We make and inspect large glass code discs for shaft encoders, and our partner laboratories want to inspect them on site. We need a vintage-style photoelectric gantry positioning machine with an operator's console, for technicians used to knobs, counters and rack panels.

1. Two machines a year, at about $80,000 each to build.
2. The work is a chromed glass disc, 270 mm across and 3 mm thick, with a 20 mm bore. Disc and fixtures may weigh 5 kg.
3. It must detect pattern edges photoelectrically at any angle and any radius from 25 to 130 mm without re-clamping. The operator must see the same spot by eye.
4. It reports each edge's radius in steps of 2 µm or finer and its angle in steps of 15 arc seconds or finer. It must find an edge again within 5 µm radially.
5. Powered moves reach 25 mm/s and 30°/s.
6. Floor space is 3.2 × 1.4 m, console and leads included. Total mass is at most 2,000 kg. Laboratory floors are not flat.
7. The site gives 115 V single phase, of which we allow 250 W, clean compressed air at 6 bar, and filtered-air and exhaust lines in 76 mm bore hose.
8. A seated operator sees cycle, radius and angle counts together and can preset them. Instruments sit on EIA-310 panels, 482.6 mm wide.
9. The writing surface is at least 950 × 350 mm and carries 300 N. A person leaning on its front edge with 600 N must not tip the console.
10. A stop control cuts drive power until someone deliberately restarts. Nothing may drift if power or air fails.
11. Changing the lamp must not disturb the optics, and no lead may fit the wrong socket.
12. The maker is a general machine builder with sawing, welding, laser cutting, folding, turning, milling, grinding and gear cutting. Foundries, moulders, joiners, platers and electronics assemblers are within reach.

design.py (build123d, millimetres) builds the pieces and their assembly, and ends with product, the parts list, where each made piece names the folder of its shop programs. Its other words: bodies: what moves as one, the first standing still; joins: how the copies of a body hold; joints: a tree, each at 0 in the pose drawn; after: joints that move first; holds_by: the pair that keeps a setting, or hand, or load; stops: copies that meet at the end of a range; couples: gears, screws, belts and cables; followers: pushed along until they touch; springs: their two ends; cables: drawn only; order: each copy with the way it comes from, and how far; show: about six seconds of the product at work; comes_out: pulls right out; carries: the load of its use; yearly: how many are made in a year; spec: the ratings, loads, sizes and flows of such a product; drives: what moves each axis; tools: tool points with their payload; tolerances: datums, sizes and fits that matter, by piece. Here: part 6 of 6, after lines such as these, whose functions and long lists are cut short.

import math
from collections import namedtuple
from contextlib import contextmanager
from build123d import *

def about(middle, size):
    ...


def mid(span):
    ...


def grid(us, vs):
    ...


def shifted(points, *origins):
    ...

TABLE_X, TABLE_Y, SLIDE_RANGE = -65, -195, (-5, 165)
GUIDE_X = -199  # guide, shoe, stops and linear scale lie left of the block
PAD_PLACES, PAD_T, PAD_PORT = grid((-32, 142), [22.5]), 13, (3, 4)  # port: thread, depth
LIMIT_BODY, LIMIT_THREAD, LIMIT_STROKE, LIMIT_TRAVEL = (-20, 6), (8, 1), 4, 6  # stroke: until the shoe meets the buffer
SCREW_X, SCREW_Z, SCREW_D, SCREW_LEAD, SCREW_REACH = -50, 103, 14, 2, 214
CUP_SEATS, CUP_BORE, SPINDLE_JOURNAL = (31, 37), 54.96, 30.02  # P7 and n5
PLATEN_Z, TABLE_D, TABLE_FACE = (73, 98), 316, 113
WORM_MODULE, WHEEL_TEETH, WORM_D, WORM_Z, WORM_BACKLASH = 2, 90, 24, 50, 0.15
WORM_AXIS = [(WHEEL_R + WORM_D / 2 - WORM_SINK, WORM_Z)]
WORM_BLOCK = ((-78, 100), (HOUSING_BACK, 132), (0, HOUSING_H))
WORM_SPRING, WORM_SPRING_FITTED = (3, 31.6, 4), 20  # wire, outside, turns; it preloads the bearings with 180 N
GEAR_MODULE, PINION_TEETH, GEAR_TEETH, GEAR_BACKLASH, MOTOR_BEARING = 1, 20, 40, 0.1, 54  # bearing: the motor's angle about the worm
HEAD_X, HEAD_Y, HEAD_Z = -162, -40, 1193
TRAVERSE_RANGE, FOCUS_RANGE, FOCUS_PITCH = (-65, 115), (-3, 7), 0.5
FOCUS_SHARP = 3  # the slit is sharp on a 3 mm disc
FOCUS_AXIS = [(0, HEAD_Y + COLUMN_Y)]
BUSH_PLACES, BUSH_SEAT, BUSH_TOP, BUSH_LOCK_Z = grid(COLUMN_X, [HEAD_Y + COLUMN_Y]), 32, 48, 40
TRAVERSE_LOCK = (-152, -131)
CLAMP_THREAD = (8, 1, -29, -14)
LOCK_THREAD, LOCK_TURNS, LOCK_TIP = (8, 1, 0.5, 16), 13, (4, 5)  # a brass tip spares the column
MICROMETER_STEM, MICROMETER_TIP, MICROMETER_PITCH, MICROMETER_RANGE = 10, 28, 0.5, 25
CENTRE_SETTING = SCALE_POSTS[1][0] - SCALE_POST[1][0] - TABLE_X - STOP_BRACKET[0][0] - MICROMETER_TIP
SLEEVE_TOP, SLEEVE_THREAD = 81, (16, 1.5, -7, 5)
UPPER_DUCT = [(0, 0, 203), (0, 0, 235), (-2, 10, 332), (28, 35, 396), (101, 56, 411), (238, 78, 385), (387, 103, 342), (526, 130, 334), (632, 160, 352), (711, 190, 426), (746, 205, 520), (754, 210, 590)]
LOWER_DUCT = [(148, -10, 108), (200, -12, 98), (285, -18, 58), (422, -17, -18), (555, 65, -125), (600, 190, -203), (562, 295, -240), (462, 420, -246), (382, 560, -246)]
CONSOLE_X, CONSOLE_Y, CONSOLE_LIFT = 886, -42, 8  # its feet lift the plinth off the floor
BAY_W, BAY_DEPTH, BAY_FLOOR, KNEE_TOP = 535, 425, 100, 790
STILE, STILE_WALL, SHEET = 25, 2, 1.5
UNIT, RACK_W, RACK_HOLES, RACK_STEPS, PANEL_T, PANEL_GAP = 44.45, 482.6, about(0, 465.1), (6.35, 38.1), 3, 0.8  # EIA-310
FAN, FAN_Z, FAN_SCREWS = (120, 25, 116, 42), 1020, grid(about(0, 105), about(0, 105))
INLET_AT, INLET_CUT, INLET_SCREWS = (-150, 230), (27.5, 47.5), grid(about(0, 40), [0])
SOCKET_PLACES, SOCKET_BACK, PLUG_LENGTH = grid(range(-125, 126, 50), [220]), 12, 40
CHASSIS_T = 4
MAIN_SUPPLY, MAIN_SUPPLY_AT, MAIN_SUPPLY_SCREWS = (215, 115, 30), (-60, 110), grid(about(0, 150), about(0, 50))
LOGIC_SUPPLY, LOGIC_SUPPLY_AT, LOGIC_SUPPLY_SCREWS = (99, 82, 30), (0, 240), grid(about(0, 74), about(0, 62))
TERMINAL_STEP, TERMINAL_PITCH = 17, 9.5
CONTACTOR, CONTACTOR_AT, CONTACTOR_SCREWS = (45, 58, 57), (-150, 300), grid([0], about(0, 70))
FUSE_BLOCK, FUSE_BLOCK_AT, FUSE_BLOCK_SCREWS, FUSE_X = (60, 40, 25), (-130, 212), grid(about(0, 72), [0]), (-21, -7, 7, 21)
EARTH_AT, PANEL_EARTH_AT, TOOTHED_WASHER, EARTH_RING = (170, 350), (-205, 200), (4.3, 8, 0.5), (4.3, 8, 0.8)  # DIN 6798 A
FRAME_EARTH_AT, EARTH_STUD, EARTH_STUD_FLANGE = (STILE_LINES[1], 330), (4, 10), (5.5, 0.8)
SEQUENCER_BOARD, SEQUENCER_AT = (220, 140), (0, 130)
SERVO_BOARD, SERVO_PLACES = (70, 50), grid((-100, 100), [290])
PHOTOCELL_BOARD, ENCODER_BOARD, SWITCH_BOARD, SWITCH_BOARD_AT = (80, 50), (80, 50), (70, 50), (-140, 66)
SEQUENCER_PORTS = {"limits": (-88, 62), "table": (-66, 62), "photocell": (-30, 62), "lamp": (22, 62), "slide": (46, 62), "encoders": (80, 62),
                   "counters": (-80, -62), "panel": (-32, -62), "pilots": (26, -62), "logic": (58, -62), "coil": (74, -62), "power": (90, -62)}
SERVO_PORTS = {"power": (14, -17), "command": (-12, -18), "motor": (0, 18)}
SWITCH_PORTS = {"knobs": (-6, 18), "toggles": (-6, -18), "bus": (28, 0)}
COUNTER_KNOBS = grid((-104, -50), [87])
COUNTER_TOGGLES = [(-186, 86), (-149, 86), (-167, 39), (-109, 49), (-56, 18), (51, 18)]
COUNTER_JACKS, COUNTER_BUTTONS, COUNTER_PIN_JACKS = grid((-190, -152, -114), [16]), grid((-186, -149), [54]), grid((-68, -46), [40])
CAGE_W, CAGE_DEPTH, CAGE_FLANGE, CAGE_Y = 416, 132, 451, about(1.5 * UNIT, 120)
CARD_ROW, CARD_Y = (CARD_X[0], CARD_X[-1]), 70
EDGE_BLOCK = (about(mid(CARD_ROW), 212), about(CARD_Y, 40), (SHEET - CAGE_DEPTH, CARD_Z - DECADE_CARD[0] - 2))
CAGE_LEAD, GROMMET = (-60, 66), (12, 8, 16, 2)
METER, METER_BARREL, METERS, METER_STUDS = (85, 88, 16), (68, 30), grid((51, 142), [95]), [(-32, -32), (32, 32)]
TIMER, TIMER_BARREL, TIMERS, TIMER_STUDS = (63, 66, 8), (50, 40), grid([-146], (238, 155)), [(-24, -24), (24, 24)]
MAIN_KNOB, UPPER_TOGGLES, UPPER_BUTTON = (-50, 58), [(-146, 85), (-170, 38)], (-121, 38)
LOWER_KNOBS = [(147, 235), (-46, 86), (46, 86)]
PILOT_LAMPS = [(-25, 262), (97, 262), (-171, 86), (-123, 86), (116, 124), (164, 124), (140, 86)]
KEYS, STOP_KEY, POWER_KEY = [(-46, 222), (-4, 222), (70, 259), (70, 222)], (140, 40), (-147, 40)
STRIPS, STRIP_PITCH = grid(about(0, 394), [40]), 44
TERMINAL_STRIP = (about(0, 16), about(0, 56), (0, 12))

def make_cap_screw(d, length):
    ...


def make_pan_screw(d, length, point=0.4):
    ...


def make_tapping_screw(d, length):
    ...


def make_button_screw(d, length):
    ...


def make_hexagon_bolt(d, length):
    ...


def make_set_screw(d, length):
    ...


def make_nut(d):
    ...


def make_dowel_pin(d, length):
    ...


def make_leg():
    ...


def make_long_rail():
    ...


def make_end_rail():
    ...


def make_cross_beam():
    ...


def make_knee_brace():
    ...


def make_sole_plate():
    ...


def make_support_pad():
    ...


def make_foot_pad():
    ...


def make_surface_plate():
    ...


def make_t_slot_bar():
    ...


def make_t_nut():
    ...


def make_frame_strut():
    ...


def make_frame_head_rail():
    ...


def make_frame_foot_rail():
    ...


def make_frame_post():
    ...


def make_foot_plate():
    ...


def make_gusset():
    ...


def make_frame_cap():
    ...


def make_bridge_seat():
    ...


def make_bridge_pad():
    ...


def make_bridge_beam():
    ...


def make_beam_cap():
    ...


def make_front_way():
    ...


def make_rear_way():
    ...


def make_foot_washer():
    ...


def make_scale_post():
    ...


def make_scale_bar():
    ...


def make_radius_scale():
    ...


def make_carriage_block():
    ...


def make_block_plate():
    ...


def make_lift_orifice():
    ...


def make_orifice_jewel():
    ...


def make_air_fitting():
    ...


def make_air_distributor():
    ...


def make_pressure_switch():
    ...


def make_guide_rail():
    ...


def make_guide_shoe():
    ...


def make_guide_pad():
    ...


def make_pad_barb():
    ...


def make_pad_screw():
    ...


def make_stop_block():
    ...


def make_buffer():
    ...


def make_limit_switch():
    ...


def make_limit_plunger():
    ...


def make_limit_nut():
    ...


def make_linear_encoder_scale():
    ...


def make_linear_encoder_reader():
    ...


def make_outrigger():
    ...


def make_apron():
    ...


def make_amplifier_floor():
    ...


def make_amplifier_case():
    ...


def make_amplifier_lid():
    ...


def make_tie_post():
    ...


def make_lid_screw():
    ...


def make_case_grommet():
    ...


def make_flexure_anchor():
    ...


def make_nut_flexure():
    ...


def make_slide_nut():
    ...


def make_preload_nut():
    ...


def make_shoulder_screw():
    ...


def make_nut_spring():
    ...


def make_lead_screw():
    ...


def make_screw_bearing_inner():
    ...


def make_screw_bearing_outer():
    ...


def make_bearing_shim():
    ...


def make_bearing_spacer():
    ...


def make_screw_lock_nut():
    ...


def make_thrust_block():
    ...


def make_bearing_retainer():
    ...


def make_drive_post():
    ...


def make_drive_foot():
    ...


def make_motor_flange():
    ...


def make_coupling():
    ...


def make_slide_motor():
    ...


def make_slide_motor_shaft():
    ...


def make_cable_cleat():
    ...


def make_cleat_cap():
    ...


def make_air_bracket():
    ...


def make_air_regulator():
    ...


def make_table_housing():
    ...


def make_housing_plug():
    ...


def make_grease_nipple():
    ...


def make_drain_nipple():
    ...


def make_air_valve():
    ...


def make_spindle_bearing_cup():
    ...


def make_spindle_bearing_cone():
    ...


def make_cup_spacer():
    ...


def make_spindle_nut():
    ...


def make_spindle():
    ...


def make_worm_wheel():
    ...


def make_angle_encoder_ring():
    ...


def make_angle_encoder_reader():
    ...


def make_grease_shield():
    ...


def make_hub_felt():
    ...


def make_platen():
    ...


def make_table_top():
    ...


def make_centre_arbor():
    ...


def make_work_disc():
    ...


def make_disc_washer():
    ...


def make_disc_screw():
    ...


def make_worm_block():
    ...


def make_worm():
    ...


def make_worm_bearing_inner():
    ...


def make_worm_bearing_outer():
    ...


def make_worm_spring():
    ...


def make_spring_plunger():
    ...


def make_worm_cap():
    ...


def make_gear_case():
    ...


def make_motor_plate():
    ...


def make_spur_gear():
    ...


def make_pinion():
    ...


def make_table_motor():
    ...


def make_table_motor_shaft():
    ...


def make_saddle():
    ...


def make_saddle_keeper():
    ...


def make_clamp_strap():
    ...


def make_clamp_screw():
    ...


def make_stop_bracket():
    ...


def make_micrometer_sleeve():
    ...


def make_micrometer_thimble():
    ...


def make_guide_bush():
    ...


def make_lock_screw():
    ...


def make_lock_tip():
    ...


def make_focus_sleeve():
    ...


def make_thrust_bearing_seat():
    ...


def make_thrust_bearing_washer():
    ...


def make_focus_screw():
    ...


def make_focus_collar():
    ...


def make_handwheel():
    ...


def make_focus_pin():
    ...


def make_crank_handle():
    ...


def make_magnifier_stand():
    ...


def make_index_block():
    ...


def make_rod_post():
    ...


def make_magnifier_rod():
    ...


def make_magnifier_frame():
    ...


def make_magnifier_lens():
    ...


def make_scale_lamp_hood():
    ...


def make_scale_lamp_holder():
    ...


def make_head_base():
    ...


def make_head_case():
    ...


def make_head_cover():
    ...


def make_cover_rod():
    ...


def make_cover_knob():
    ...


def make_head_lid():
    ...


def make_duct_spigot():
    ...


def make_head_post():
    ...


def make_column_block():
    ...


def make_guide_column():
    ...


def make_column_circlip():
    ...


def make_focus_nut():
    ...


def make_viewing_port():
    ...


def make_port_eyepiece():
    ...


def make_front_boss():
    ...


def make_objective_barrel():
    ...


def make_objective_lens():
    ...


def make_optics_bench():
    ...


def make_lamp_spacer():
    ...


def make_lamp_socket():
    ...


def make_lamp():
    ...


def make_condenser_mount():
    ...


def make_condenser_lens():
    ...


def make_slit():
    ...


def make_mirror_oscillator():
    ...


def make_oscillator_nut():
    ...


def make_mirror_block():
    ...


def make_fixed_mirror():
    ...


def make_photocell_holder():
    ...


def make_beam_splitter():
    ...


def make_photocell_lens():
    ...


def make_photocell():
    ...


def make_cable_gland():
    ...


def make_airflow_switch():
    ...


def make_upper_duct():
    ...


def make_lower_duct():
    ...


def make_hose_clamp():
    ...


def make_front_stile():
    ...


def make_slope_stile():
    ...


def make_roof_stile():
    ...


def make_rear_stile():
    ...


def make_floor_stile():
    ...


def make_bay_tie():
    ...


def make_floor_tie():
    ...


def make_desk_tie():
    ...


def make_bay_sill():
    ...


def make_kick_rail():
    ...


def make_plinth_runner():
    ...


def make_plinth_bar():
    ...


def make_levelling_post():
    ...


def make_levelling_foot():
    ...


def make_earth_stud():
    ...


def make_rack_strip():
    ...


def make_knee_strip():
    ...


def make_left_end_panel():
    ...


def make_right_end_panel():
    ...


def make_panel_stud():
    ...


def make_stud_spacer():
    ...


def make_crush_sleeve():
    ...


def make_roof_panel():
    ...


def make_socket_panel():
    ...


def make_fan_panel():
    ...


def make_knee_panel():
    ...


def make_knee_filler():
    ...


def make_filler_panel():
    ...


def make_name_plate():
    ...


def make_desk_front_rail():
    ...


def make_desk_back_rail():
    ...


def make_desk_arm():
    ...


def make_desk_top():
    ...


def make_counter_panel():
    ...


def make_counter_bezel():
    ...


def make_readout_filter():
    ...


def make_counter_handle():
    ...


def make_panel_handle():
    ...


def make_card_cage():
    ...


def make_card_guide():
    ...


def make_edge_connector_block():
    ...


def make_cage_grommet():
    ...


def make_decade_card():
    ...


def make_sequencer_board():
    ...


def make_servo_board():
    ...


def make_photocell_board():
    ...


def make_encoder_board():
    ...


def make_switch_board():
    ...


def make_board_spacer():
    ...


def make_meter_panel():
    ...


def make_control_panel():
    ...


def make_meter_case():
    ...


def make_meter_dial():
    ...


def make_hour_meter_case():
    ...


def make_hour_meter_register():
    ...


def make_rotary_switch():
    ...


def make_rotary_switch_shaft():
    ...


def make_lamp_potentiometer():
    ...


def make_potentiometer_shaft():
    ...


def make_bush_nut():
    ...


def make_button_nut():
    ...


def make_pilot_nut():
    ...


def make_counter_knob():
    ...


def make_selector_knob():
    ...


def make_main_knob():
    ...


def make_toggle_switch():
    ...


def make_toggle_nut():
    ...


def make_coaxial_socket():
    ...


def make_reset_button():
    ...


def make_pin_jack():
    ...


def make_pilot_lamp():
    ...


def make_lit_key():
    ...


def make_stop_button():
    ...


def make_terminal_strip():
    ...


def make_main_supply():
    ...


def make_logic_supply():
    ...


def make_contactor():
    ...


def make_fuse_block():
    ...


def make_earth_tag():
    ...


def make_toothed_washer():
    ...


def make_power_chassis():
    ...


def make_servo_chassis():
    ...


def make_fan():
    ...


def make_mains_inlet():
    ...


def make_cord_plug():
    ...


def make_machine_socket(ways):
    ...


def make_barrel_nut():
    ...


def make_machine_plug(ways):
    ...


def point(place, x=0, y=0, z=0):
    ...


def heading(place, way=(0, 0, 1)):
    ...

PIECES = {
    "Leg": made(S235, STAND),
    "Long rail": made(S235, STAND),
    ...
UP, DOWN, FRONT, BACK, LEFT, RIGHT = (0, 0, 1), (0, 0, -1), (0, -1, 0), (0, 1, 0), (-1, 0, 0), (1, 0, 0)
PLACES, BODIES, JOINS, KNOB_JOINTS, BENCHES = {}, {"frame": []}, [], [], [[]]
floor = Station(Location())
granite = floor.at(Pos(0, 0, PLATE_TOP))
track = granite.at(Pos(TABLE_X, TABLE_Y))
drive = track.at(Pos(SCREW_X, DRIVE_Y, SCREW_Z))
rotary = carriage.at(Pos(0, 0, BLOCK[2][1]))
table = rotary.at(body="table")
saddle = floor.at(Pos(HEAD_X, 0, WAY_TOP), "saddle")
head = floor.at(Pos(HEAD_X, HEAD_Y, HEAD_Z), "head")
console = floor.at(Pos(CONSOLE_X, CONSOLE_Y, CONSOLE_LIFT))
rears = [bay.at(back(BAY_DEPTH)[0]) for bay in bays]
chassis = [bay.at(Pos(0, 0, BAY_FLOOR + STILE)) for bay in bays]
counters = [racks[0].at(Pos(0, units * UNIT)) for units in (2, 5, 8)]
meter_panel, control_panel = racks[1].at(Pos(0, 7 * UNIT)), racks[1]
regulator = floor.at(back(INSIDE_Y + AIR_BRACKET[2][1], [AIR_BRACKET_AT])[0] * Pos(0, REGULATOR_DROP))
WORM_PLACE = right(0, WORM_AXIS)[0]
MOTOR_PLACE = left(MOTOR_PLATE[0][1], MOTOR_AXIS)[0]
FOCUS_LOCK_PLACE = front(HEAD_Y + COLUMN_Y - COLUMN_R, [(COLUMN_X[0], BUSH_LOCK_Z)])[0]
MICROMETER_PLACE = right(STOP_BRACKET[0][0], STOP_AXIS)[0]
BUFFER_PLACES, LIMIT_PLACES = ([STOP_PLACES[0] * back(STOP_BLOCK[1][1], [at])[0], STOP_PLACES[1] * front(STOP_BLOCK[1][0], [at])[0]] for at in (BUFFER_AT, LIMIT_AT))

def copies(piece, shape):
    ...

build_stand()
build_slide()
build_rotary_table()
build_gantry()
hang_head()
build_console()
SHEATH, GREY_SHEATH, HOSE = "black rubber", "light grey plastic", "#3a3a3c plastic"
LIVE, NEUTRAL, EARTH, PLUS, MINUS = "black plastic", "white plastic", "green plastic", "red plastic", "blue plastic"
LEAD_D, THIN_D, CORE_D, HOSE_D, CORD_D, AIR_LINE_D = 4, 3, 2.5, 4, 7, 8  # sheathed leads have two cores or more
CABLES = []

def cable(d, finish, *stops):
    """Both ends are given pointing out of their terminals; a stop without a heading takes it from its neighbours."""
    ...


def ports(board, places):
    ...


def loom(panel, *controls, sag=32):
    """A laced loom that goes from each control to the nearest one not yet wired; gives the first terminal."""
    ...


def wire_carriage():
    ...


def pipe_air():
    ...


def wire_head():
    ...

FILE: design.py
def wire_console():
    servo, power = chassis
    sequencer = ports(servo.at(Pos(*SEQUENCER_AT, CHASSIS_T)), SEQUENCER_PORTS)
    table_servo, slide_servo = (ports(servo.at(Pos(*at, CHASSIS_T)), SERVO_PORTS) for at in SERVO_PLACES)
    main, logic = ([power.via(x + (case[0] - TERMINAL_STEP) / 2, y + TERMINAL_PITCH * (count // 2 - k), CHASSIS_T + case[2] / 2, UP) for k in range(count)]  # live, neutral, earth, minus, plus
                   for case, (x, y), count in ((MAIN_SUPPLY, MAIN_SUPPLY_AT, 9), (LOGIC_SUPPLY, LOGIC_SUPPLY_AT, 5)))
    poles = [power.via(*at, CHASSIS_T + CONTACTOR[2], UP) for at in shifted(grid((16.5, 5.5, -5.5, -16.5), about(0, 44)), CONTACTOR_AT)]  # two poles, the coil and the auxiliary contact, in and out
    fuses = [power.via(*at, CHASSIS_T + FUSE_BLOCK[2], UP) for at in shifted(grid(FUSE_X, about(0, 31)), FUSE_BLOCK_AT)]  # table, slide, 24 V and 5 V, in and out
    earth = power.via(EARTH_AT[0] + 15, EARTH_AT[1], CHASSIS_T + 2, RIGHT)
    tabs = [rears[1].via(INLET_AT[0] + x, INLET_AT[1] + y, SHEET - 30, DOWN) for x, y in ((4, 14), (-4, 14), (0, -12))]
    cable(CORD_D, SHEATH, rears[1].via(INLET_AT[0], INLET_AT[1] - 14, SHEET - 14, UP), rears[1].via(INLET_AT[0], INLET_AT[1] - 14, 30, UP), rears[1].via(INLET_AT[0], 110, 120, FRONT),
          rears[1].via(INLET_AT[0], CORD_D - CONSOLE_LIFT, 260, DOWN))
    for k, finish in enumerate((LIVE, NEUTRAL)):
        cable(CORE_D, finish, tabs[k], power.via(80, 310 - 10 * k, 90), logic[k])
        cable(CORE_D, finish, logic[k], power.via(70 + 6 * k, 200, 70, FRONT), main[k])
    cable(CORE_D, EARTH, tabs[2], power.via(190, 365, 70), power.via(208, 352, 24, DOWN), earth)
    for terminal in (main[2], logic[2], *(tray.via(FRAME_EARTH_AT[0], FRAME_EARTH_AT[1] + 14, 2, UP) for tray in chassis)):
        cable(CORE_D, EARTH, earth, power.via(206, 344, 28, UP), terminal)
    cable(CORE_D, EARTH, tabs[2], rears[1].via(-170, 209, -48, LEFT), rears[1].via(PANEL_EARTH_AT[0] + 14, PANEL_EARTH_AT[1], -1.3, DOWN))
    for terminal, fuse, y in zip((*main[6:], logic[4]), fuses[::2], (150, 140, 130, 210)):
        cable(CORE_D, PLUS, terminal, power.via(-50, y, 110), fuse)
    for fuse, pole, x in ((fuses[1], poles[0], -142), (fuses[3], poles[2], -140)):
        cable(CORE_D, PLUS, fuse, power.via(x, 255, 86, BACK), pole)
    for pole, minus, board, name, z in ((poles[1], main[3], table_servo, "table", 110), (poles[3], main[4], slide_servo, "slide", 95)):
        cable(CORE_D, PLUS, pole, power.via(-BAY_W / 2, 302, z, LEFT), board["power"])
        cable(CORE_D, MINUS, minus, power.via(-60, 150, z), power.via(-BAY_W / 2, 270, z, LEFT), board["power"])
        cable(THIN_D, GREY_SHEATH, sequencer[name], board["command"])
    for terminal, finish, name, x, y in ((fuses[5], PLUS, "power", -200, 215), (main[5], MINUS, "power", -40, 84), (fuses[7], PLUS, "logic", -200, 205), (logic[3], MINUS, "logic", -40, 174)):
        cable(CORE_D, finish, terminal, power.via(x, y, 85, LEFT), servo.via(180, y - 40, 85, LEFT), sequencer[name])
    for terminal, finish, x in ((fuses[5], PLUS, -2), (main[5], MINUS, 2)):
        cable(CORE_D, finish, terminal, power.via(120 - x, 300, 400, UP), rears[1].via(x, FAN_Z - FAN[0] / 2, -FAN[1] / 2, FRONT))
    for at, port in zip(SOCKET_PLACES, (sequencer["encoders"], slide_servo["motor"], sequencer["lamp"], sequencer["photocell"], table_servo["motor"], sequencer["limits"])):
        cable(LEAD_D, GREY_SHEATH, rears[0].via(*at, -SOCKET_BACK, DOWN), port)
    stop, start = ([control_panel.via(x + side, y, PANEL_T - 28, DOWN) for side in (-3, 3)] for x, y in (STOP_KEY, POWER_KEY))
    cable(CORE_D, PLUS, sequencer["coil"], power.via(-100, 200, 500), stop[0])
    cable(CORE_D, PLUS, stop[1], control_panel.via(0, STOP_KEY[1], -85, LEFT), start[0])
    for terminal, pole, x in ((start[0], poles[6], -140), (start[1], poles[7], -150)):
        cable(CORE_D, PLUS, terminal, power.via(x, 260, 450), pole)
    cable(CORE_D, PLUS, poles[7], power.via(CONTACTOR_AT[0] - 11, CONTACTOR_AT[1], 84, FRONT), poles[4])
    for pole, finish, z in ((poles[4], PLUS, 128), (poles[5], MINUS, 135)):
        cable(CORE_D, finish, pole, power.via(-BAY_W / 2, 240, z), sequencer["coil"])
    strips = loom(control_panel, (STRIPS, -TERMINAL_STRIP[2][1]), (KEYS + [STOP_KEY, POWER_KEY], PANEL_T - 28), (PILOT_LAMPS, PANEL_T - 16), (LOWER_KNOBS, -16), (TIMERS, PANEL_T - TIMER_BARREL[1]))
    meters = loom(meter_panel, (UPPER_TOGGLES[::-1], PANEL_T - 18), ([UPPER_BUTTON], PANEL_T - 10), ([MAIN_KNOB], -15), (METERS, PANEL_T - METER_BARREL[1]))
    for name, terminal, y in (("panel", strips, 200), ("pilots", strips, 190), ("panel", meters, 280)):
        cable(LEAD_D, GREY_SHEATH, sequencer[name], servo.via(200, y, 500, (0.3, 0, 1)), terminal)
    for k, counter in enumerate(counters):
        block_x, block_z = EDGE_BLOCK[0][0], mid(EDGE_BLOCK[2])
        switches = ports(counter.at(Pos(*SWITCH_BOARD_AT, SHEET - CAGE_DEPTH)), SWITCH_PORTS)
        first = loom(counter, (COUNTER_TOGGLES[::-1], PANEL_T - 18), (COUNTER_KNOBS, -16), (COUNTER_JACKS, PANEL_T - 7), (COUNTER_BUTTONS + COUNTER_PIN_JACKS, PANEL_T - 10), sag=13)
        trunk = [first, counter.via(36, 14, -26, LEFT), counter.via(-23, 14, -26, LEFT)]
        cable(THIN_D, SHEATH, *trunk, counter.via(-41, 18, -46, DOWN), counter.via(-42, 40, -96, DOWN), counter.via(block_x, CARD_Y - 12, block_z, LEFT))
        for name in ("knobs", "toggles"):
            cable(THIN_D, SHEATH, *trunk, counter.via(-100, 40, -55), switches[name])
        cable(THIN_D, GREY_SHEATH, switches["bus"], counter.via(-80, 80, -95, RIGHT), counter.via(block_x, CARD_Y + 15, block_z, LEFT))
        cable(THIN_D, GREY_SHEATH, sequencer["counters"], servo.via(-90 + 12 * k, 330 + 20 * k, 560, UP), counter.via(*CAGE_LEAD, -CAGE_DEPTH - 12, UP), counter.via(*CAGE_LEAD, -CAGE_DEPTH + 5, UP),
              counter.via(block_x, CARD_Y + 4, EDGE_BLOCK[2][1] - 3, LEFT))


wire_carriage()
pipe_air()
wire_head()
wire_console()

if __name__ == "__main__":
    assembly = Compound(children=[
        *copies("Leg", make_leg()),  # Leg
        *copies("Long rail", make_long_rail()),  # Long rail
        *copies("End rail", make_end_rail()),  # End rail
        *copies("Cross beam", make_cross_beam()),  # Cross beam
        *copies("Knee brace", make_knee_brace()),  # Knee brace
        *copies("Sole plate", make_sole_plate()),  # Sole plate
        *copies("Support pad", make_support_pad()),  # Support pad
        *copies("Foot pad", make_foot_pad()),  # Foot pad
        *copies("Surface plate", make_surface_plate()),  # Surface plate
        *copies("T-slot bar", make_t_slot_bar()),  # T-slot bar
        *copies("T-nut", make_t_nut()),  # T-nut
        *copies("Frame strut", make_frame_strut()),  # Frame strut
        *copies("Frame head rail", make_frame_head_rail()),  # Frame head rail
        *copies("Frame foot rail", make_frame_foot_rail()),  # Frame foot rail
        *copies("Frame post", make_frame_post()),  # Frame post
        *copies("Foot plate", make_foot_plate()),  # Foot plate
        *copies("Gusset", make_gusset()),  # Gusset
        *copies("Frame cap", make_frame_cap()),  # Frame cap
        *copies("Bridge seat", make_bridge_seat()),  # Bridge seat
        *copies("Bridge pad", make_bridge_pad()),  # Bridge pad
        *copies("Bridge beam", make_bridge_beam()),  # Bridge beam
        *copies("Beam cap", make_beam_cap()),  # Beam cap
        *copies("Front way", make_front_way()),  # Front way
        *copies("Rear way", make_rear_way()),  # Rear way
        *copies("Foot washer", make_foot_washer()),  # Foot washer
        *copies("Scale post", make_scale_post()),  # Scale post
        *copies("Scale bar", make_scale_bar()),  # Scale bar
        *copies("Radius scale", make_radius_scale()),  # Radius scale
        *copies("Carriage block", make_carriage_block()),  # Carriage block
        *copies("Block plate", make_block_plate()),  # Block plate
        *copies("Lift orifice", make_lift_orifice()),  # Lift orifice
        *copies("Orifice jewel", make_orifice_jewel()),  # Orifice jewel
        *copies("Air fitting", make_air_fitting()),  # Air fitting
        *copies("Air distributor", make_air_distributor()),  # Air distributor
        *copies("Pressure switch", make_pressure_switch()),  # Pressure switch
        *copies("Guide rail", make_guide_rail()),  # Guide rail
        *copies("Guide shoe", make_guide_shoe()),  # Guide shoe
        *copies("Guide pad", make_guide_pad()),  # Guide pad
        *copies("Pad barb", make_pad_barb()),  # Pad barb
        *copies("Pad screw", make_pad_screw()),  # Pad screw
        *copies("Stop block", make_stop_block()),  # Stop block
        *copies("Buffer", make_buffer()),  # Buffer
        *copies("Limit switch", make_limit_switch()),  # Limit switch
        *copies("Limit plunger", make_limit_plunger()),  # Limit plunger
        *copies("Limit nut", make_limit_nut()),  # Limit nut
        *copies("Linear encoder scale", make_linear_encoder_scale()),  # Linear encoder scale
        *copies("Linear encoder reader", make_linear_encoder_reader()),  # Linear encoder reader
        *copies("Outrigger", make_outrigger()),  # Outrigger
        *copies("Apron", make_apron()),  # Apron
        *copies("Amplifier floor", make_amplifier_floor()),  # Amplifier floor
        *copies("Amplifier case", make_amplifier_case()),  # Amplifier case
        *copies("Amplifier lid", make_amplifier_lid()),  # Amplifier lid
        *copies("Tie post", make_tie_post()),  # Tie post
        *copies("Lid screw", make_lid_screw()),  # Lid screw
        *copies("Case grommet", make_case_grommet()),  # Case grommet
        *copies("Flexure anchor", make_flexure_anchor()),  # Flexure anchor
        *copies("Nut flexure", make_nut_flexure()),  # Nut flexure
        *copies("Slide nut", make_slide_nut()),  # Slide nut
        *copies("Preload nut", make_preload_nut()),  # Preload nut
        *copies("Shoulder screw", make_shoulder_screw()),  # Shoulder screw
        *copies("Nut spring", make_nut_spring()),  # Nut spring
        *copies("Lead screw", make_lead_screw()),  # Lead screw
        *copies("Screw bearing inner", make_screw_bearing_inner()),  # Screw bearing inner
        *copies("Screw bearing outer", make_screw_bearing_outer()),  # Screw bearing outer
        *copies("Bearing shim", make_bearing_shim()),  # Bearing shim
        *copies("Bearing spacer", make_bearing_spacer()),  # Bearing spacer
        *copies("Screw lock nut", make_screw_lock_nut()),  # Screw lock nut
        *copies("Thrust block", make_thrust_block()),  # Thrust block
        *copies("Bearing retainer", make_bearing_retainer()),  # Bearing retainer
        *copies("Drive post", make_drive_post()),  # Drive post
        *copies("Drive foot", make_drive_foot()),  # Drive foot
        *copies("Motor flange", make_motor_flange()),  # Motor flange
        *copies("Coupling", make_coupling()),  # Coupling
        *copies("Slide motor", make_slide_motor()),  # Slide motor
        *copies("Slide motor shaft", make_slide_motor_shaft()),  # Slide motor shaft
        *copies("Cable cleat", make_cable_cleat()),  # Cable cleat
        *copies("Cleat cap", make_cleat_cap()),  # Cleat cap
        *copies("Air bracket", make_air_bracket()),  # Air bracket
        *copies("Air regulator", make_air_regulator()),  # Air regulator
        *copies("Table housing", make_table_housing()),  # Table housing
        *copies("Housing plug", make_housing_plug()),  # Housing plug
        *copies("Grease nipple", make_grease_nipple()),  # Grease nipple
        *copies("Drain nipple", make_drain_nipple()),  # Drain nipple
        *copies("Air valve", make_air_valve()),  # Air valve
        *copies("Spindle bearing cup", make_spindle_bearing_cup()),  # Spindle bearing cup
        *copies("Spindle bearing cone", make_spindle_bearing_cone()),  # Spindle bearing cone
        *copies("Cup spacer", make_cup_spacer()),  # Cup spacer
        *copies("Spindle nut", make_spindle_nut()),  # Spindle nut
        *copies("Spindle", make_spindle()),  # Spindle
        *copies("Worm wheel", make_worm_wheel()),  # Worm wheel
        *copies("Angle encoder ring", make_angle_encoder_ring()),  # Angle encoder ring
        *copies("Angle encoder reader", make_angle_encoder_reader()),  # Angle encoder reader
        *copies("Grease shield", make_grease_shield()),  # Grease shield
        *copies("Hub felt", make_hub_felt()),  # Hub felt
        *copies("Platen", make_platen()),  # Platen
        *copies("Table top", make_table_top()),  # Table top
        *copies("Centre arbor", make_centre_arbor()),  # Centre arbor
        *copies("Work disc", make_work_disc()),  # Work disc
        *copies("Disc washer", make_disc_washer()),  # Disc washer
        *copies("Disc screw", make_disc_screw()),  # Disc screw
        *copies("Worm block", make_worm_block()),  # Worm block
        *copies("Worm", make_worm()),  # Worm
        *copies("Worm bearing inner", make_worm_bearing_inner()),  # Worm bearing inner
        *copies("Worm bearing outer", make_worm_bearing_outer()),  # Worm bearing outer
        *copies("Worm spring", make_worm_spring()),  # Worm spring
        *copies("Spring plunger", make_spring_plunger()),  # Spring plunger
        *copies("Worm cap", make_worm_cap()),  # Worm cap
        *copies("Gear case", make_gear_case()),  # Gear case
        *copies("Motor plate", make_motor_plate()),  # Motor plate
        *copies("Spur gear", make_spur_gear()),  # Spur gear
        *copies("Pinion", make_pinion()),  # Pinion
        *copies("Table motor", make_table_motor()),  # Table motor
        *copies("Table motor shaft", make_table_motor_shaft()),  # Table motor shaft
        *copies("Saddle", make_saddle()),  # Saddle
        *copies("Saddle keeper", make_saddle_keeper()),  # Saddle keeper
        *copies("Clamp strap", make_clamp_strap()),  # Clamp strap
        *copies("Clamp screw", make_clamp_screw()),  # Clamp screw
        *copies("Stop bracket", make_stop_bracket()),  # Stop bracket
        *copies("Micrometer sleeve", make_micrometer_sleeve()),  # Micrometer sleeve
        *copies("Micrometer thimble", make_micrometer_thimble()),  # Micrometer thimble
        *copies("Guide bush", make_guide_bush()),  # Guide bush
        *copies("Lock screw", make_lock_screw()),  # Lock screw
        *copies("Lock tip", make_lock_tip()),  # Lock tip
        *copies("Focus sleeve", make_focus_sleeve()),  # Focus sleeve
        *copies("Thrust bearing seat", make_thrust_bearing_seat()),  # Thrust bearing seat
        *copies("Thrust bearing washer", make_thrust_bearing_washer()),  # Thrust bearing washer
        *copies("Focus screw", make_focus_screw()),  # Focus screw
        *copies("Focus collar", make_focus_collar()),  # Focus collar
        *copies("Handwheel", make_handwheel()),  # Handwheel
        *copies("Focus pin", make_focus_pin()),  # Focus pin
        *copies("Crank handle", make_crank_handle()),  # Crank handle
        *copies("Magnifier stand", make_magnifier_stand()),  # Magnifier stand
        *copies("Index block", make_index_block()),  # Index block
        *copies("Rod post", make_rod_post()),  # Rod post
        *copies("Magnifier rod", make_magnifier_rod()),  # Magnifier rod
        *copies("Magnifier frame", make_magnifier_frame()),  # Magnifier frame
        *copies("Magnifier lens", make_magnifier_lens()),  # Magnifier lens
        *copies("Scale lamp hood", make_scale_lamp_hood()),  # Scale lamp hood
        *copies("Scale lamp holder", make_scale_lamp_holder()),  # Scale lamp holder
        *copies("Head base", make_head_base()),  # Head base
        *copies("Head case", make_head_case()),  # Head case
        *copies("Head cover", make_head_cover()),  # Head cover
        *copies("Cover rod", make_cover_rod()),  # Cover rod
        *copies("Cover knob", make_cover_knob()),  # Cover knob
        *copies("Head lid", make_head_lid()),  # Head lid
        *copies("Duct spigot", make_duct_spigot()),  # Duct spigot
        *copies("Head post", make_head_post()),  # Head post
        *copies("Column block", make_column_block()),  # Column block
        *copies("Guide column", make_guide_column()),  # Guide column
        *copies("Column circlip", make_column_circlip()),  # Column circlip
        *copies("Focus nut", make_focus_nut()),  # Focus nut
        *copies("Viewing port", make_viewing_port()),  # Viewing port
        *copies("Port eyepiece", make_port_eyepiece()),  # Port eyepiece
        *copies("Front boss", make_front_boss()),  # Front boss
        *copies("Objective barrel", make_objective_barrel()),  # Objective barrel
        *copies("Objective lens", make_objective_lens()),  # Objective lens
        *copies("Optics bench", make_optics_bench()),  # Optics bench
        *copies("Lamp spacer", make_lamp_spacer()),  # Lamp spacer
        *copies("Lamp socket", make_lamp_socket()),  # Lamp socket
        *copies("Lamp", make_lamp()),  # Lamp
        *copies("Condenser mount", make_condenser_mount()),  # Condenser mount
        *copies("Condenser lens", make_condenser_lens()),  # Condenser lens
        *copies("Slit", make_slit()),  # Slit
        *copies("Mirror oscillator", make_mirror_oscillator()),  # Mirror oscillator
        *copies("Oscillator nut", make_oscillator_nut()),  # Oscillator nut
        *copies("Mirror block", make_mirror_block()),  # Mirror block
        *copies("Fixed mirror", make_fixed_mirror()),  # Fixed mirror
        *copies("Photocell holder", make_photocell_holder()),  # Photocell holder
        *copies("Beam splitter", make_beam_splitter()),  # Beam splitter
        *copies("Photocell lens", make_photocell_lens()),  # Photocell lens
        *copies("Photocell", make_photocell()),  # Photocell
        *copies("Cable gland", make_cable_gland()),  # Cable gland
        *copies("Airflow switch", make_airflow_switch()),  # Airflow switch
        *copies("Upper duct", make_upper_duct()),  # Upper duct
        *copies("Lower duct", make_lower_duct()),  # Lower duct
        *copies("Hose clamp", make_hose_clamp()),  # Hose clamp
        *copies("Front stile", make_front_stile()),  # Front stile
        *copies("Slope stile", make_slope_stile()),  # Slope stile
        *copies("Roof stile", make_roof_stile()),  # Roof stile
        *copies("Rear stile", make_rear_stile()),  # Rear stile
        *copies("Floor stile", make_floor_stile()),  # Floor stile
        *copies("Bay tie", make_bay_tie()),  # Bay tie
        *copies("Floor tie", make_floor_tie()),  # Floor tie
        *copies("Desk tie", make_desk_tie()),  # Desk tie
        *copies("Bay sill", make_bay_sill()),  # Bay sill
        *copies("Kick rail", make_kick_rail()),  # Kick rail
        *copies("Plinth runner", make_plinth_runner()),  # Plinth runner
        *copies("Plinth bar", make_plinth_bar()),  # Plinth bar
        *copies("Levelling post", make_levelling_post()),  # Levelling post
        *copies("Levelling foot", make_levelling_foot()),  # Levelling foot
        *copies("Earth stud", make_earth_stud()),  # Earth stud
        *copies("Rack strip", make_rack_strip()),  # Rack strip
        *copies("Knee strip", make_knee_strip()),  # Knee strip
        *copies("Left end panel", make_left_end_panel()),  # Left end panel
        *copies("Right end panel", make_right_end_panel()),  # Right end panel
        *copies("Panel stud", make_panel_stud()),  # Panel stud
        *copies("Stud spacer", make_stud_spacer()),  # Stud spacer
        *copies("Crush sleeve", make_crush_sleeve()),  # Crush sleeve
        *copies("Roof panel", make_roof_panel()),  # Roof panel
        *copies("Socket panel", make_socket_panel()),  # Socket panel
        *copies("Fan panel", make_fan_panel()),  # Fan panel
        *copies("Knee panel", make_knee_panel()),  # Knee panel
        *copies("Knee filler", make_knee_filler()),  # Knee filler
        *copies("Filler panel", make_filler_panel()),  # Filler panel
        *copies("Name plate", make_name_plate()),  # Name plate
        *copies("Desk front rail", make_desk_front_rail()),  # Desk front rail
        *copies("Desk back rail", make_desk_back_rail()),  # Desk back rail
        *copies("Desk arm", make_desk_arm()),  # Desk arm
        *copies("Desk top", make_desk_top()),  # Desk top
        *copies("Counter panel", make_counter_panel()),  # Counter panel
        *copies("Counter bezel", make_counter_bezel()),  # Counter bezel
        *copies("Readout filter", make_readout_filter()),  # Readout filter
        *copies("Counter handle", make_counter_handle()),  # Counter handle
        *copies("Panel handle", make_panel_handle()),  # Panel handle
        *copies("Card cage", make_card_cage()),  # Card cage
        *copies("Card guide", make_card_guide()),  # Card guide
        *copies("Edge connector block", make_edge_connector_block()),  # Edge connector block
        *copies("Cage grommet", make_cage_grommet()),  # Cage grommet
        *copies("Decade card", make_decade_card()),  # Decade card
        *copies("Sequencer board", make_sequencer_board()),  # Sequencer board
        *copies("Servo board", make_servo_board()),  # Servo board
        *copies("Photocell board", make_photocell_board()),  # Photocell board
        *copies("Encoder board", make_encoder_board()),  # Encoder board
        *copies("Switch board", make_switch_board()),  # Switch board
        *copies("Board spacer", make_board_spacer()),  # Board spacer
        *copies("Meter panel", make_meter_panel()),  # Meter panel
        *copies("Control panel", make_control_panel()),  # Control panel
        *copies("Meter case", make_meter_case()),  # Meter case
        *copies("Meter dial", make_meter_dial()),  # Meter dial
        *copies("Hour meter case", make_hour_meter_case()),  # Hour meter case
        *copies("Hour meter register", make_hour_meter_register()),  # Hour meter register
        *copies("Rotary switch", make_rotary_switch()),  # Rotary switch
        *copies("Rotary switch shaft", make_rotary_switch_shaft()),  # Rotary switch shaft
        *copies("Lamp potentiometer", make_lamp_potentiometer()),  # Lamp potentiometer
        *copies("Potentiometer shaft", make_potentiometer_shaft()),  # Potentiometer shaft
        *copies("Bush nut", make_bush_nut()),  # Bush nut
        *copies("Button nut", make_button_nut()),  # Button nut
        *copies("Pilot nut", make_pilot_nut()),  # Pilot nut
        *copies("Counter knob", make_counter_knob()),  # Counter knob
        *copies("Selector knob", make_selector_knob()),  # Selector knob
        *copies("Main knob", make_main_knob()),  # Main knob

        *copies("Toggle switch", make_toggle_switch()),  # Toggle switch
        *copies("Toggle nut", make_toggle_nut()),  # Toggle nut
        *copies("Coaxial socket", make_coaxial_socket()),  # Coaxial socket
        *copies("Reset button", make_reset_button()),  # Reset button
        *copies("Pin jack", make_pin_jack()),  # Pin jack
        *copies("Pilot lamp", make_pilot_lamp()),  # Pilot lamp
        *copies("Lit key", make_lit_key()),  # Lit key
        *copies("Stop button", make_stop_button()),  # Stop button
        *copies("Terminal strip", make_terminal_strip()),  # Terminal strip
        *copies("Main supply", make_main_supply()),  # Main supply
        *copies("Logic supply", make_logic_supply()),  # Logic supply
        *copies("Contactor", make_contactor()),  # Contactor
        *copies("Fuse block", make_fuse_block()),  # Fuse block
        *copies("Earth tag", make_earth_tag()),  # Earth tag
        *copies("Toothed washer", make_toothed_washer()),  # Toothed washer
        *copies("Power chassis", make_power_chassis()),  # Power chassis
        *copies("Servo chassis", make_servo_chassis()),  # Servo chassis
        *copies("Fan", make_fan()),  # Fan
        *copies("Mains inlet", make_mains_inlet()),  # Mains inlet
        *copies("Cord plug", make_cord_plug()),  # Cord plug
        *copies("Machine socket 2-way", make_machine_socket(2)),  # Machine socket 2-way
        *copies("Machine socket 4-way", make_machine_socket(4)),  # Machine socket 4-way
        *copies("Machine socket 5-way", make_machine_socket(5)),  # Machine socket 5-way
        *copies("Machine socket 6-way", make_machine_socket(6)),  # Machine socket 6-way
        *copies("Machine socket 8-way", make_machine_socket(8)),  # Machine socket 8-way
        *copies("Machine socket 12-way", make_machine_socket(12)),  # Machine socket 12-way
        *copies("Barrel nut", make_barrel_nut()),  # Barrel nut
        *copies("Machine plug 2-way", make_machine_plug(2)),  # Machine plug 2-way
        *copies("Machine plug 4-way", make_machine_plug(4)),  # Machine plug 4-way
        *copies("Machine plug 5-way", make_machine_plug(5)),  # Machine plug 5-way
        *copies("Machine plug 6-way", make_machine_plug(6)),  # Machine plug 6-way
        *copies("Machine plug 8-way", make_machine_plug(8)),  # Machine plug 8-way
        *copies("Machine plug 12-way", make_machine_plug(12)),  # Machine plug 12-way
        *copies("Button screw M10x30", make_button_screw(10, 30)),  # Button screw M10x30
        *copies("Cap screw M3x6", make_cap_screw(3, 6)),  # Cap screw M3x6
        *copies("Cap screw M3x8", make_cap_screw(3, 8)),  # Cap screw M3x8
        *copies("Cap screw M4x8", make_cap_screw(4, 8)),  # Cap screw M4x8
        *copies("Cap screw M4x12", make_cap_screw(4, 12)),  # Cap screw M4x12
        *copies("Cap screw M4x16", make_cap_screw(4, 16)),  # Cap screw M4x16
        *copies("Cap screw M4x20", make_cap_screw(4, 20)),  # Cap screw M4x20
        *copies("Cap screw M4x35", make_cap_screw(4, 35)),  # Cap screw M4x35
        *copies("Cap screw M6x8", make_cap_screw(6, 8)),  # Cap screw M6x8
        *copies("Cap screw M6x20", make_cap_screw(6, 20)),  # Cap screw M6x20
        *copies("Cap screw M6x25", make_cap_screw(6, 25)),  # Cap screw M6x25
        *copies("Cap screw M6x40", make_cap_screw(6, 40)),  # Cap screw M6x40
        *copies("Cap screw M6x60", make_cap_screw(6, 60)),  # Cap screw M6x60
        *copies("Cap screw M8x16", make_cap_screw(8, 16)),  # Cap screw M8x16
        *copies("Cap screw M8x35", make_cap_screw(8, 35)),  # Cap screw M8x35
        *copies("Cap screw M10x160", make_cap_screw(10, 160)),  # Cap screw M10x160
        *copies("Dowel pin 3x20", make_dowel_pin(3, 20)),  # Dowel pin 3x20
        *copies("Dowel pin 6x18", make_dowel_pin(6, 18)),  # Dowel pin 6x18
        *copies("Hexagon bolt M8x25", make_hexagon_bolt(8, 25)),  # Hexagon bolt M8x25
        *copies("Hexagon bolt M10x20", make_hexagon_bolt(10, 20)),  # Hexagon bolt M10x20
        *copies("Hexagon bolt M20x45", make_hexagon_bolt(20, 45)),  # Hexagon bolt M20x45
        *copies("Nut M3", make_nut(3)),  # Nut M3
        *copies("Nut M4", make_nut(4)),  # Nut M4
        *copies("Nut M6", make_nut(6)),  # Nut M6
        *copies("Nut M20", make_nut(20)),  # Nut M20
        *copies("Pan screw M3x8", make_pan_screw(3, 8)),  # Pan screw M3x8
        *copies("Pan screw M3x12", make_pan_screw(3, 12)),  # Pan screw M3x12
        *copies("Pan screw M3x30", make_pan_screw(3, 30)),  # Pan screw M3x30
        *copies("Pan screw M5x10", make_pan_screw(5, 10)),  # Pan screw M5x10
        *copies("Set screw M3x5", make_set_screw(3, 5)),  # Set screw M3x5
        *copies("Set screw M4x6", make_set_screw(4, 6)),  # Set screw M4x6
        *copies("Set screw M6x6", make_set_screw(6, 6)),  # Set screw M6x6
        *copies("Tapping screw 4.2x13", make_tapping_screw(4.2, 13)),  # Tapping screw 4.2x13
        *copies("Tapping screw 4.2x16", make_tapping_screw(4.2, 16)),  # Tapping screw 4.2x16
    ])

product = {
    "name": "Photoelectric gantry positioning machine on a granite plate, with console",
    "yearly": 2,
    "pieces": {name: entry if "bought" in entry else {"folder": name.lower().replace(" ", "_").replace("-", "_"), **entry} for name, entry in PIECES.items()},
    "bodies": BODIES,
    "joins": JOINS,
    "joints": [
        {"name": "slide", "type": "slide", "on": "frame", "moves": "carriage", "at": point(track.frame, GUIDE_X, 0, PAD_PLACES[0][1]), "axis": BACK, "range": SLIDE_RANGE},
        {"name": "lead screw", "type": "hinge", "on": "frame", "moves": "lead screw", "at": point(drive.frame), "axis": BACK},
        {"name": "table", "type": "hinge", "on": "carriage", "moves": "table", "at": point(rotary.frame, 0, 0, mid(CUP_SEATS)), "axis": UP},
        {"name": "worm", "type": "hinge", "on": "carriage", "moves": "worm", "at": point(rotary.frame * WORM_PLACE), "axis": RIGHT},
        {"name": "table rotor", "type": "hinge", "on": "carriage", "moves": "table rotor", "at": point(rotary.frame * MOTOR_PLACE), "axis": RIGHT},
        {"name": "traverse", "type": "slide", "on": "frame", "moves": "saddle", "at": point(saddle.frame), "axis": RIGHT, "range": TRAVERSE_RANGE,
         "after": {"traverse lock": 180}, "holds_by": ["Clamp strap-1", "Front way-1"]},
        {"name": "traverse lock", "type": "screw", "on": "saddle", "moves": "traverse lock", "at": point(saddle.frame, *TRAVERSE_LOCK), "axis": UP, "pitch": CLAMP_THREAD[1], "range": [0, 360 * LOCK_TURNS], "comes_out": True},
        {"name": "centre stop", "type": "screw", "on": "saddle", "moves": "centre stop", "at": point(saddle.frame * MICROMETER_PLACE), "axis": RIGHT, "pitch": MICROMETER_PITCH,
         "range": [0, 360 * MICROMETER_RANGE / MICROMETER_PITCH]},
        {"name": "handwheel", "type": "hinge", "on": "saddle", "moves": "handwheel", "at": point(saddle.frame, *FOCUS_AXIS[0], SLEEVE_TOP), "axis": DOWN,
         "range": [360 * end / FOCUS_PITCH for end in FOCUS_RANGE], "after": {"focus lock": 180}},
        {"name": "focus", "type": "slide", "on": "saddle", "moves": "head", "at": point(saddle.frame, *BUSH_PLACES[0]), "axis": UP, "range": FOCUS_RANGE,
         "after": {"focus lock": 180}, "holds_by": ["Lock tip-1", "Guide column-1"]},
        {"name": "focus lock", "type": "screw", "on": "saddle", "moves": "focus lock", "at": point(saddle.frame * FOCUS_LOCK_PLACE), "axis": FRONT, "pitch": LOCK_THREAD[1], "range": [0, 360 * LOCK_TURNS], "comes_out": True},
        *[{"name": end + " limit", "type": "slide", "on": "frame", "moves": end + " plunger", "at": point(track.frame * place), "axis": heading(place, DOWN), "range": [0, LIMIT_TRAVEL]}
          for end, place in zip(("front", "rear"), LIMIT_PLACES)],
        *KNOB_JOINTS,
    ],
    "stops": [
        {"joint": "slide", "at": SLIDE_RANGE[0], "between": ["Guide shoe-1", "Buffer-1"]},
        {"joint": "slide", "at": SLIDE_RANGE[1], "between": ["Guide shoe-1", "Buffer-2"]},
        {"joint": "traverse", "at": TRAVERSE_RANGE[0], "between": ["Saddle-1", "Cap screw M6x8-1"]},
        {"joint": "traverse", "at": TRAVERSE_RANGE[1], "between": ["Saddle-1", "Cap screw M6x8-2"]},
        {"joint": "focus", "at": FOCUS_RANGE[0], "between": ["Column circlip-1", "Guide bush-1"]},
        {"joint": "focus", "at": FOCUS_RANGE[1], "between": ["Focus nut-1", "Saddle-1"]},
    ],
    "couples": [
        *[{"follows": "lead screw", "drive": "slide", "ratio": -360 / SCREW_LEAD, "between": ["Lead screw-1", nut]} for nut in ("Slide nut-1", "Preload nut-1")],
        {"follows": "worm", "drive": "table", "ratio": WHEEL_TEETH, "between": ["Worm-1", "Worm wheel-1"]},
        {"follows": "table rotor", "drive": "worm", "ratio": -GEAR_TEETH / PINION_TEETH, "between": ["Pinion-1", "Spur gear-1"]},
        {"follows": "focus", "drive": "handwheel", "ratio": FOCUS_PITCH / 360, "between": ["Focus nut-1", "Focus screw-1"]},
    ],
    "followers": [{"joint": end + " limit", "between": [f"Limit plunger-{k}", "Guide shoe-1"], "toward": -1} for k, end in ((1, "front"), (2, "rear"))],
    "springs": [{"copy": "Worm spring-1", **{end: ["carriage", point(rotary.frame, WORM_BLOCK[0][0] + x, *WORM_AXIS[0])] for end, x in (("from", 0), ("to", WORM_SPRING_FITTED))}}],
    "drives": [
        {"joint": "slide", "by": ["Slide motor-1", "Slide motor shaft-1"], "rated": 50, "peak": 150, "speed": 25},
        {"joint": "table", "by": ["Table motor-1", "Table motor shaft-1"], "rated": 5, "peak": 12, "speed": 30},
    ],
    "tools": [{"on": "Table top-1", "at": point(table.frame, 0, 0, TABLE_FACE), "payload_kg": 5}],
    # Rails: 115 V AC from the switched and fused inlet feeds both supplies, and its earth goes to the fan panel and the power chassis, and from there to both supplies and both bay frames.
    #   24 V, 8.8 A from the main supply, by three 4 A fuses: one for lamp (2.1 A), fan and sequencer (0.8 A), and one through the contactor to each servo board (2.7 A peak).
    #   5 V, 10 A from the logic supply, by a 2 A fuse: sequencer, counters, 0.7 A in all.
    #   On the sequencer a 1 A resettable fuse guards the thin leads of each rail.
    # Slide motor and tachometer: right servo board (DRV8871), plug 2.  Table motor and tachometer: left servo board (DRV8871), plug 5.
    # Linear encoder and both angle heads: encoder board in the amplifier case, then plug 1 to the sequencer's counter and reference inputs.
    # Lamp: sequencer MOSFET Q1, plug 3.  Mirror oscillators and scale lamp: Q2; all by plug 4.
    # Each limit switch and the pressure switch has its own core of plug 6; gates on the sequencer stop the slide toward an open limit, and both ways without air.
    # Air, 3 bar, 6 l/min: regulator, hand valve, distributor; from there to the pressure switch, two galleries of two orifices, and four guide pads.
    # Contactor coil: stop button (normally closed), then the start key beside the contactor's own auxiliary contact, then Q3. After a stop only the start key
    #   gives the drives power again, and the sequencer reads whether they have it.
    # Counters: knobs, toggles and buttons go to the switch board, which the sequencer reads; the sockets and jacks give out clock, direction, carry and supply.
    # There are no brakes: lead screw and worm lock themselves.
    # The sequencer's firmware, which closes both servo loops, is left out
    "cables": CABLES,
    "order": BENCHES[0],
    "show": [
        {"move": {"slide": HEAD_Y - TABLE_Y, "traverse lock": 180, "focus lock": 180, "centre stop": 360 * CENTRE_SETTING / MICROMETER_PITCH}, "seconds": 1.4},
        {"move": {"traverse": TABLE_X - HEAD_X}, "seconds": 0.8},
        {"move": {"handwheel": 360 * FOCUS_SHARP / FOCUS_PITCH}, "seconds": 0.8},
        {"move": {"slide": 35, "traverse lock": 0, "focus lock": 0}, "seconds": 1},
        {"move": {"table": 180}, "seconds": 1.6, "steady": True},
        {"move": {"slide": 100, "table": 360}, "seconds": 1.6, "steady": True},
    ],
    "carries": [{"on": ["Table top-1"], "newtons": 50}, {"on": ["Desk top-1"], "newtons": 300}],
    "tolerances": {"together": [["Bridge pad", "Bridge seat"]]},
    "spec": {
        "grams": 1700000,  # an estimate, summed from the granite's sizes and the steelwork
        "volts": 115,
        "watts": 250,
        "flows": [{"of": "air", "bar": 0.002, "in": point(head.frame, *LOWER_DUCT[-2]), "out": point(head.frame, *UPPER_DUCT[-2]), "bore": 40}],
    },
}
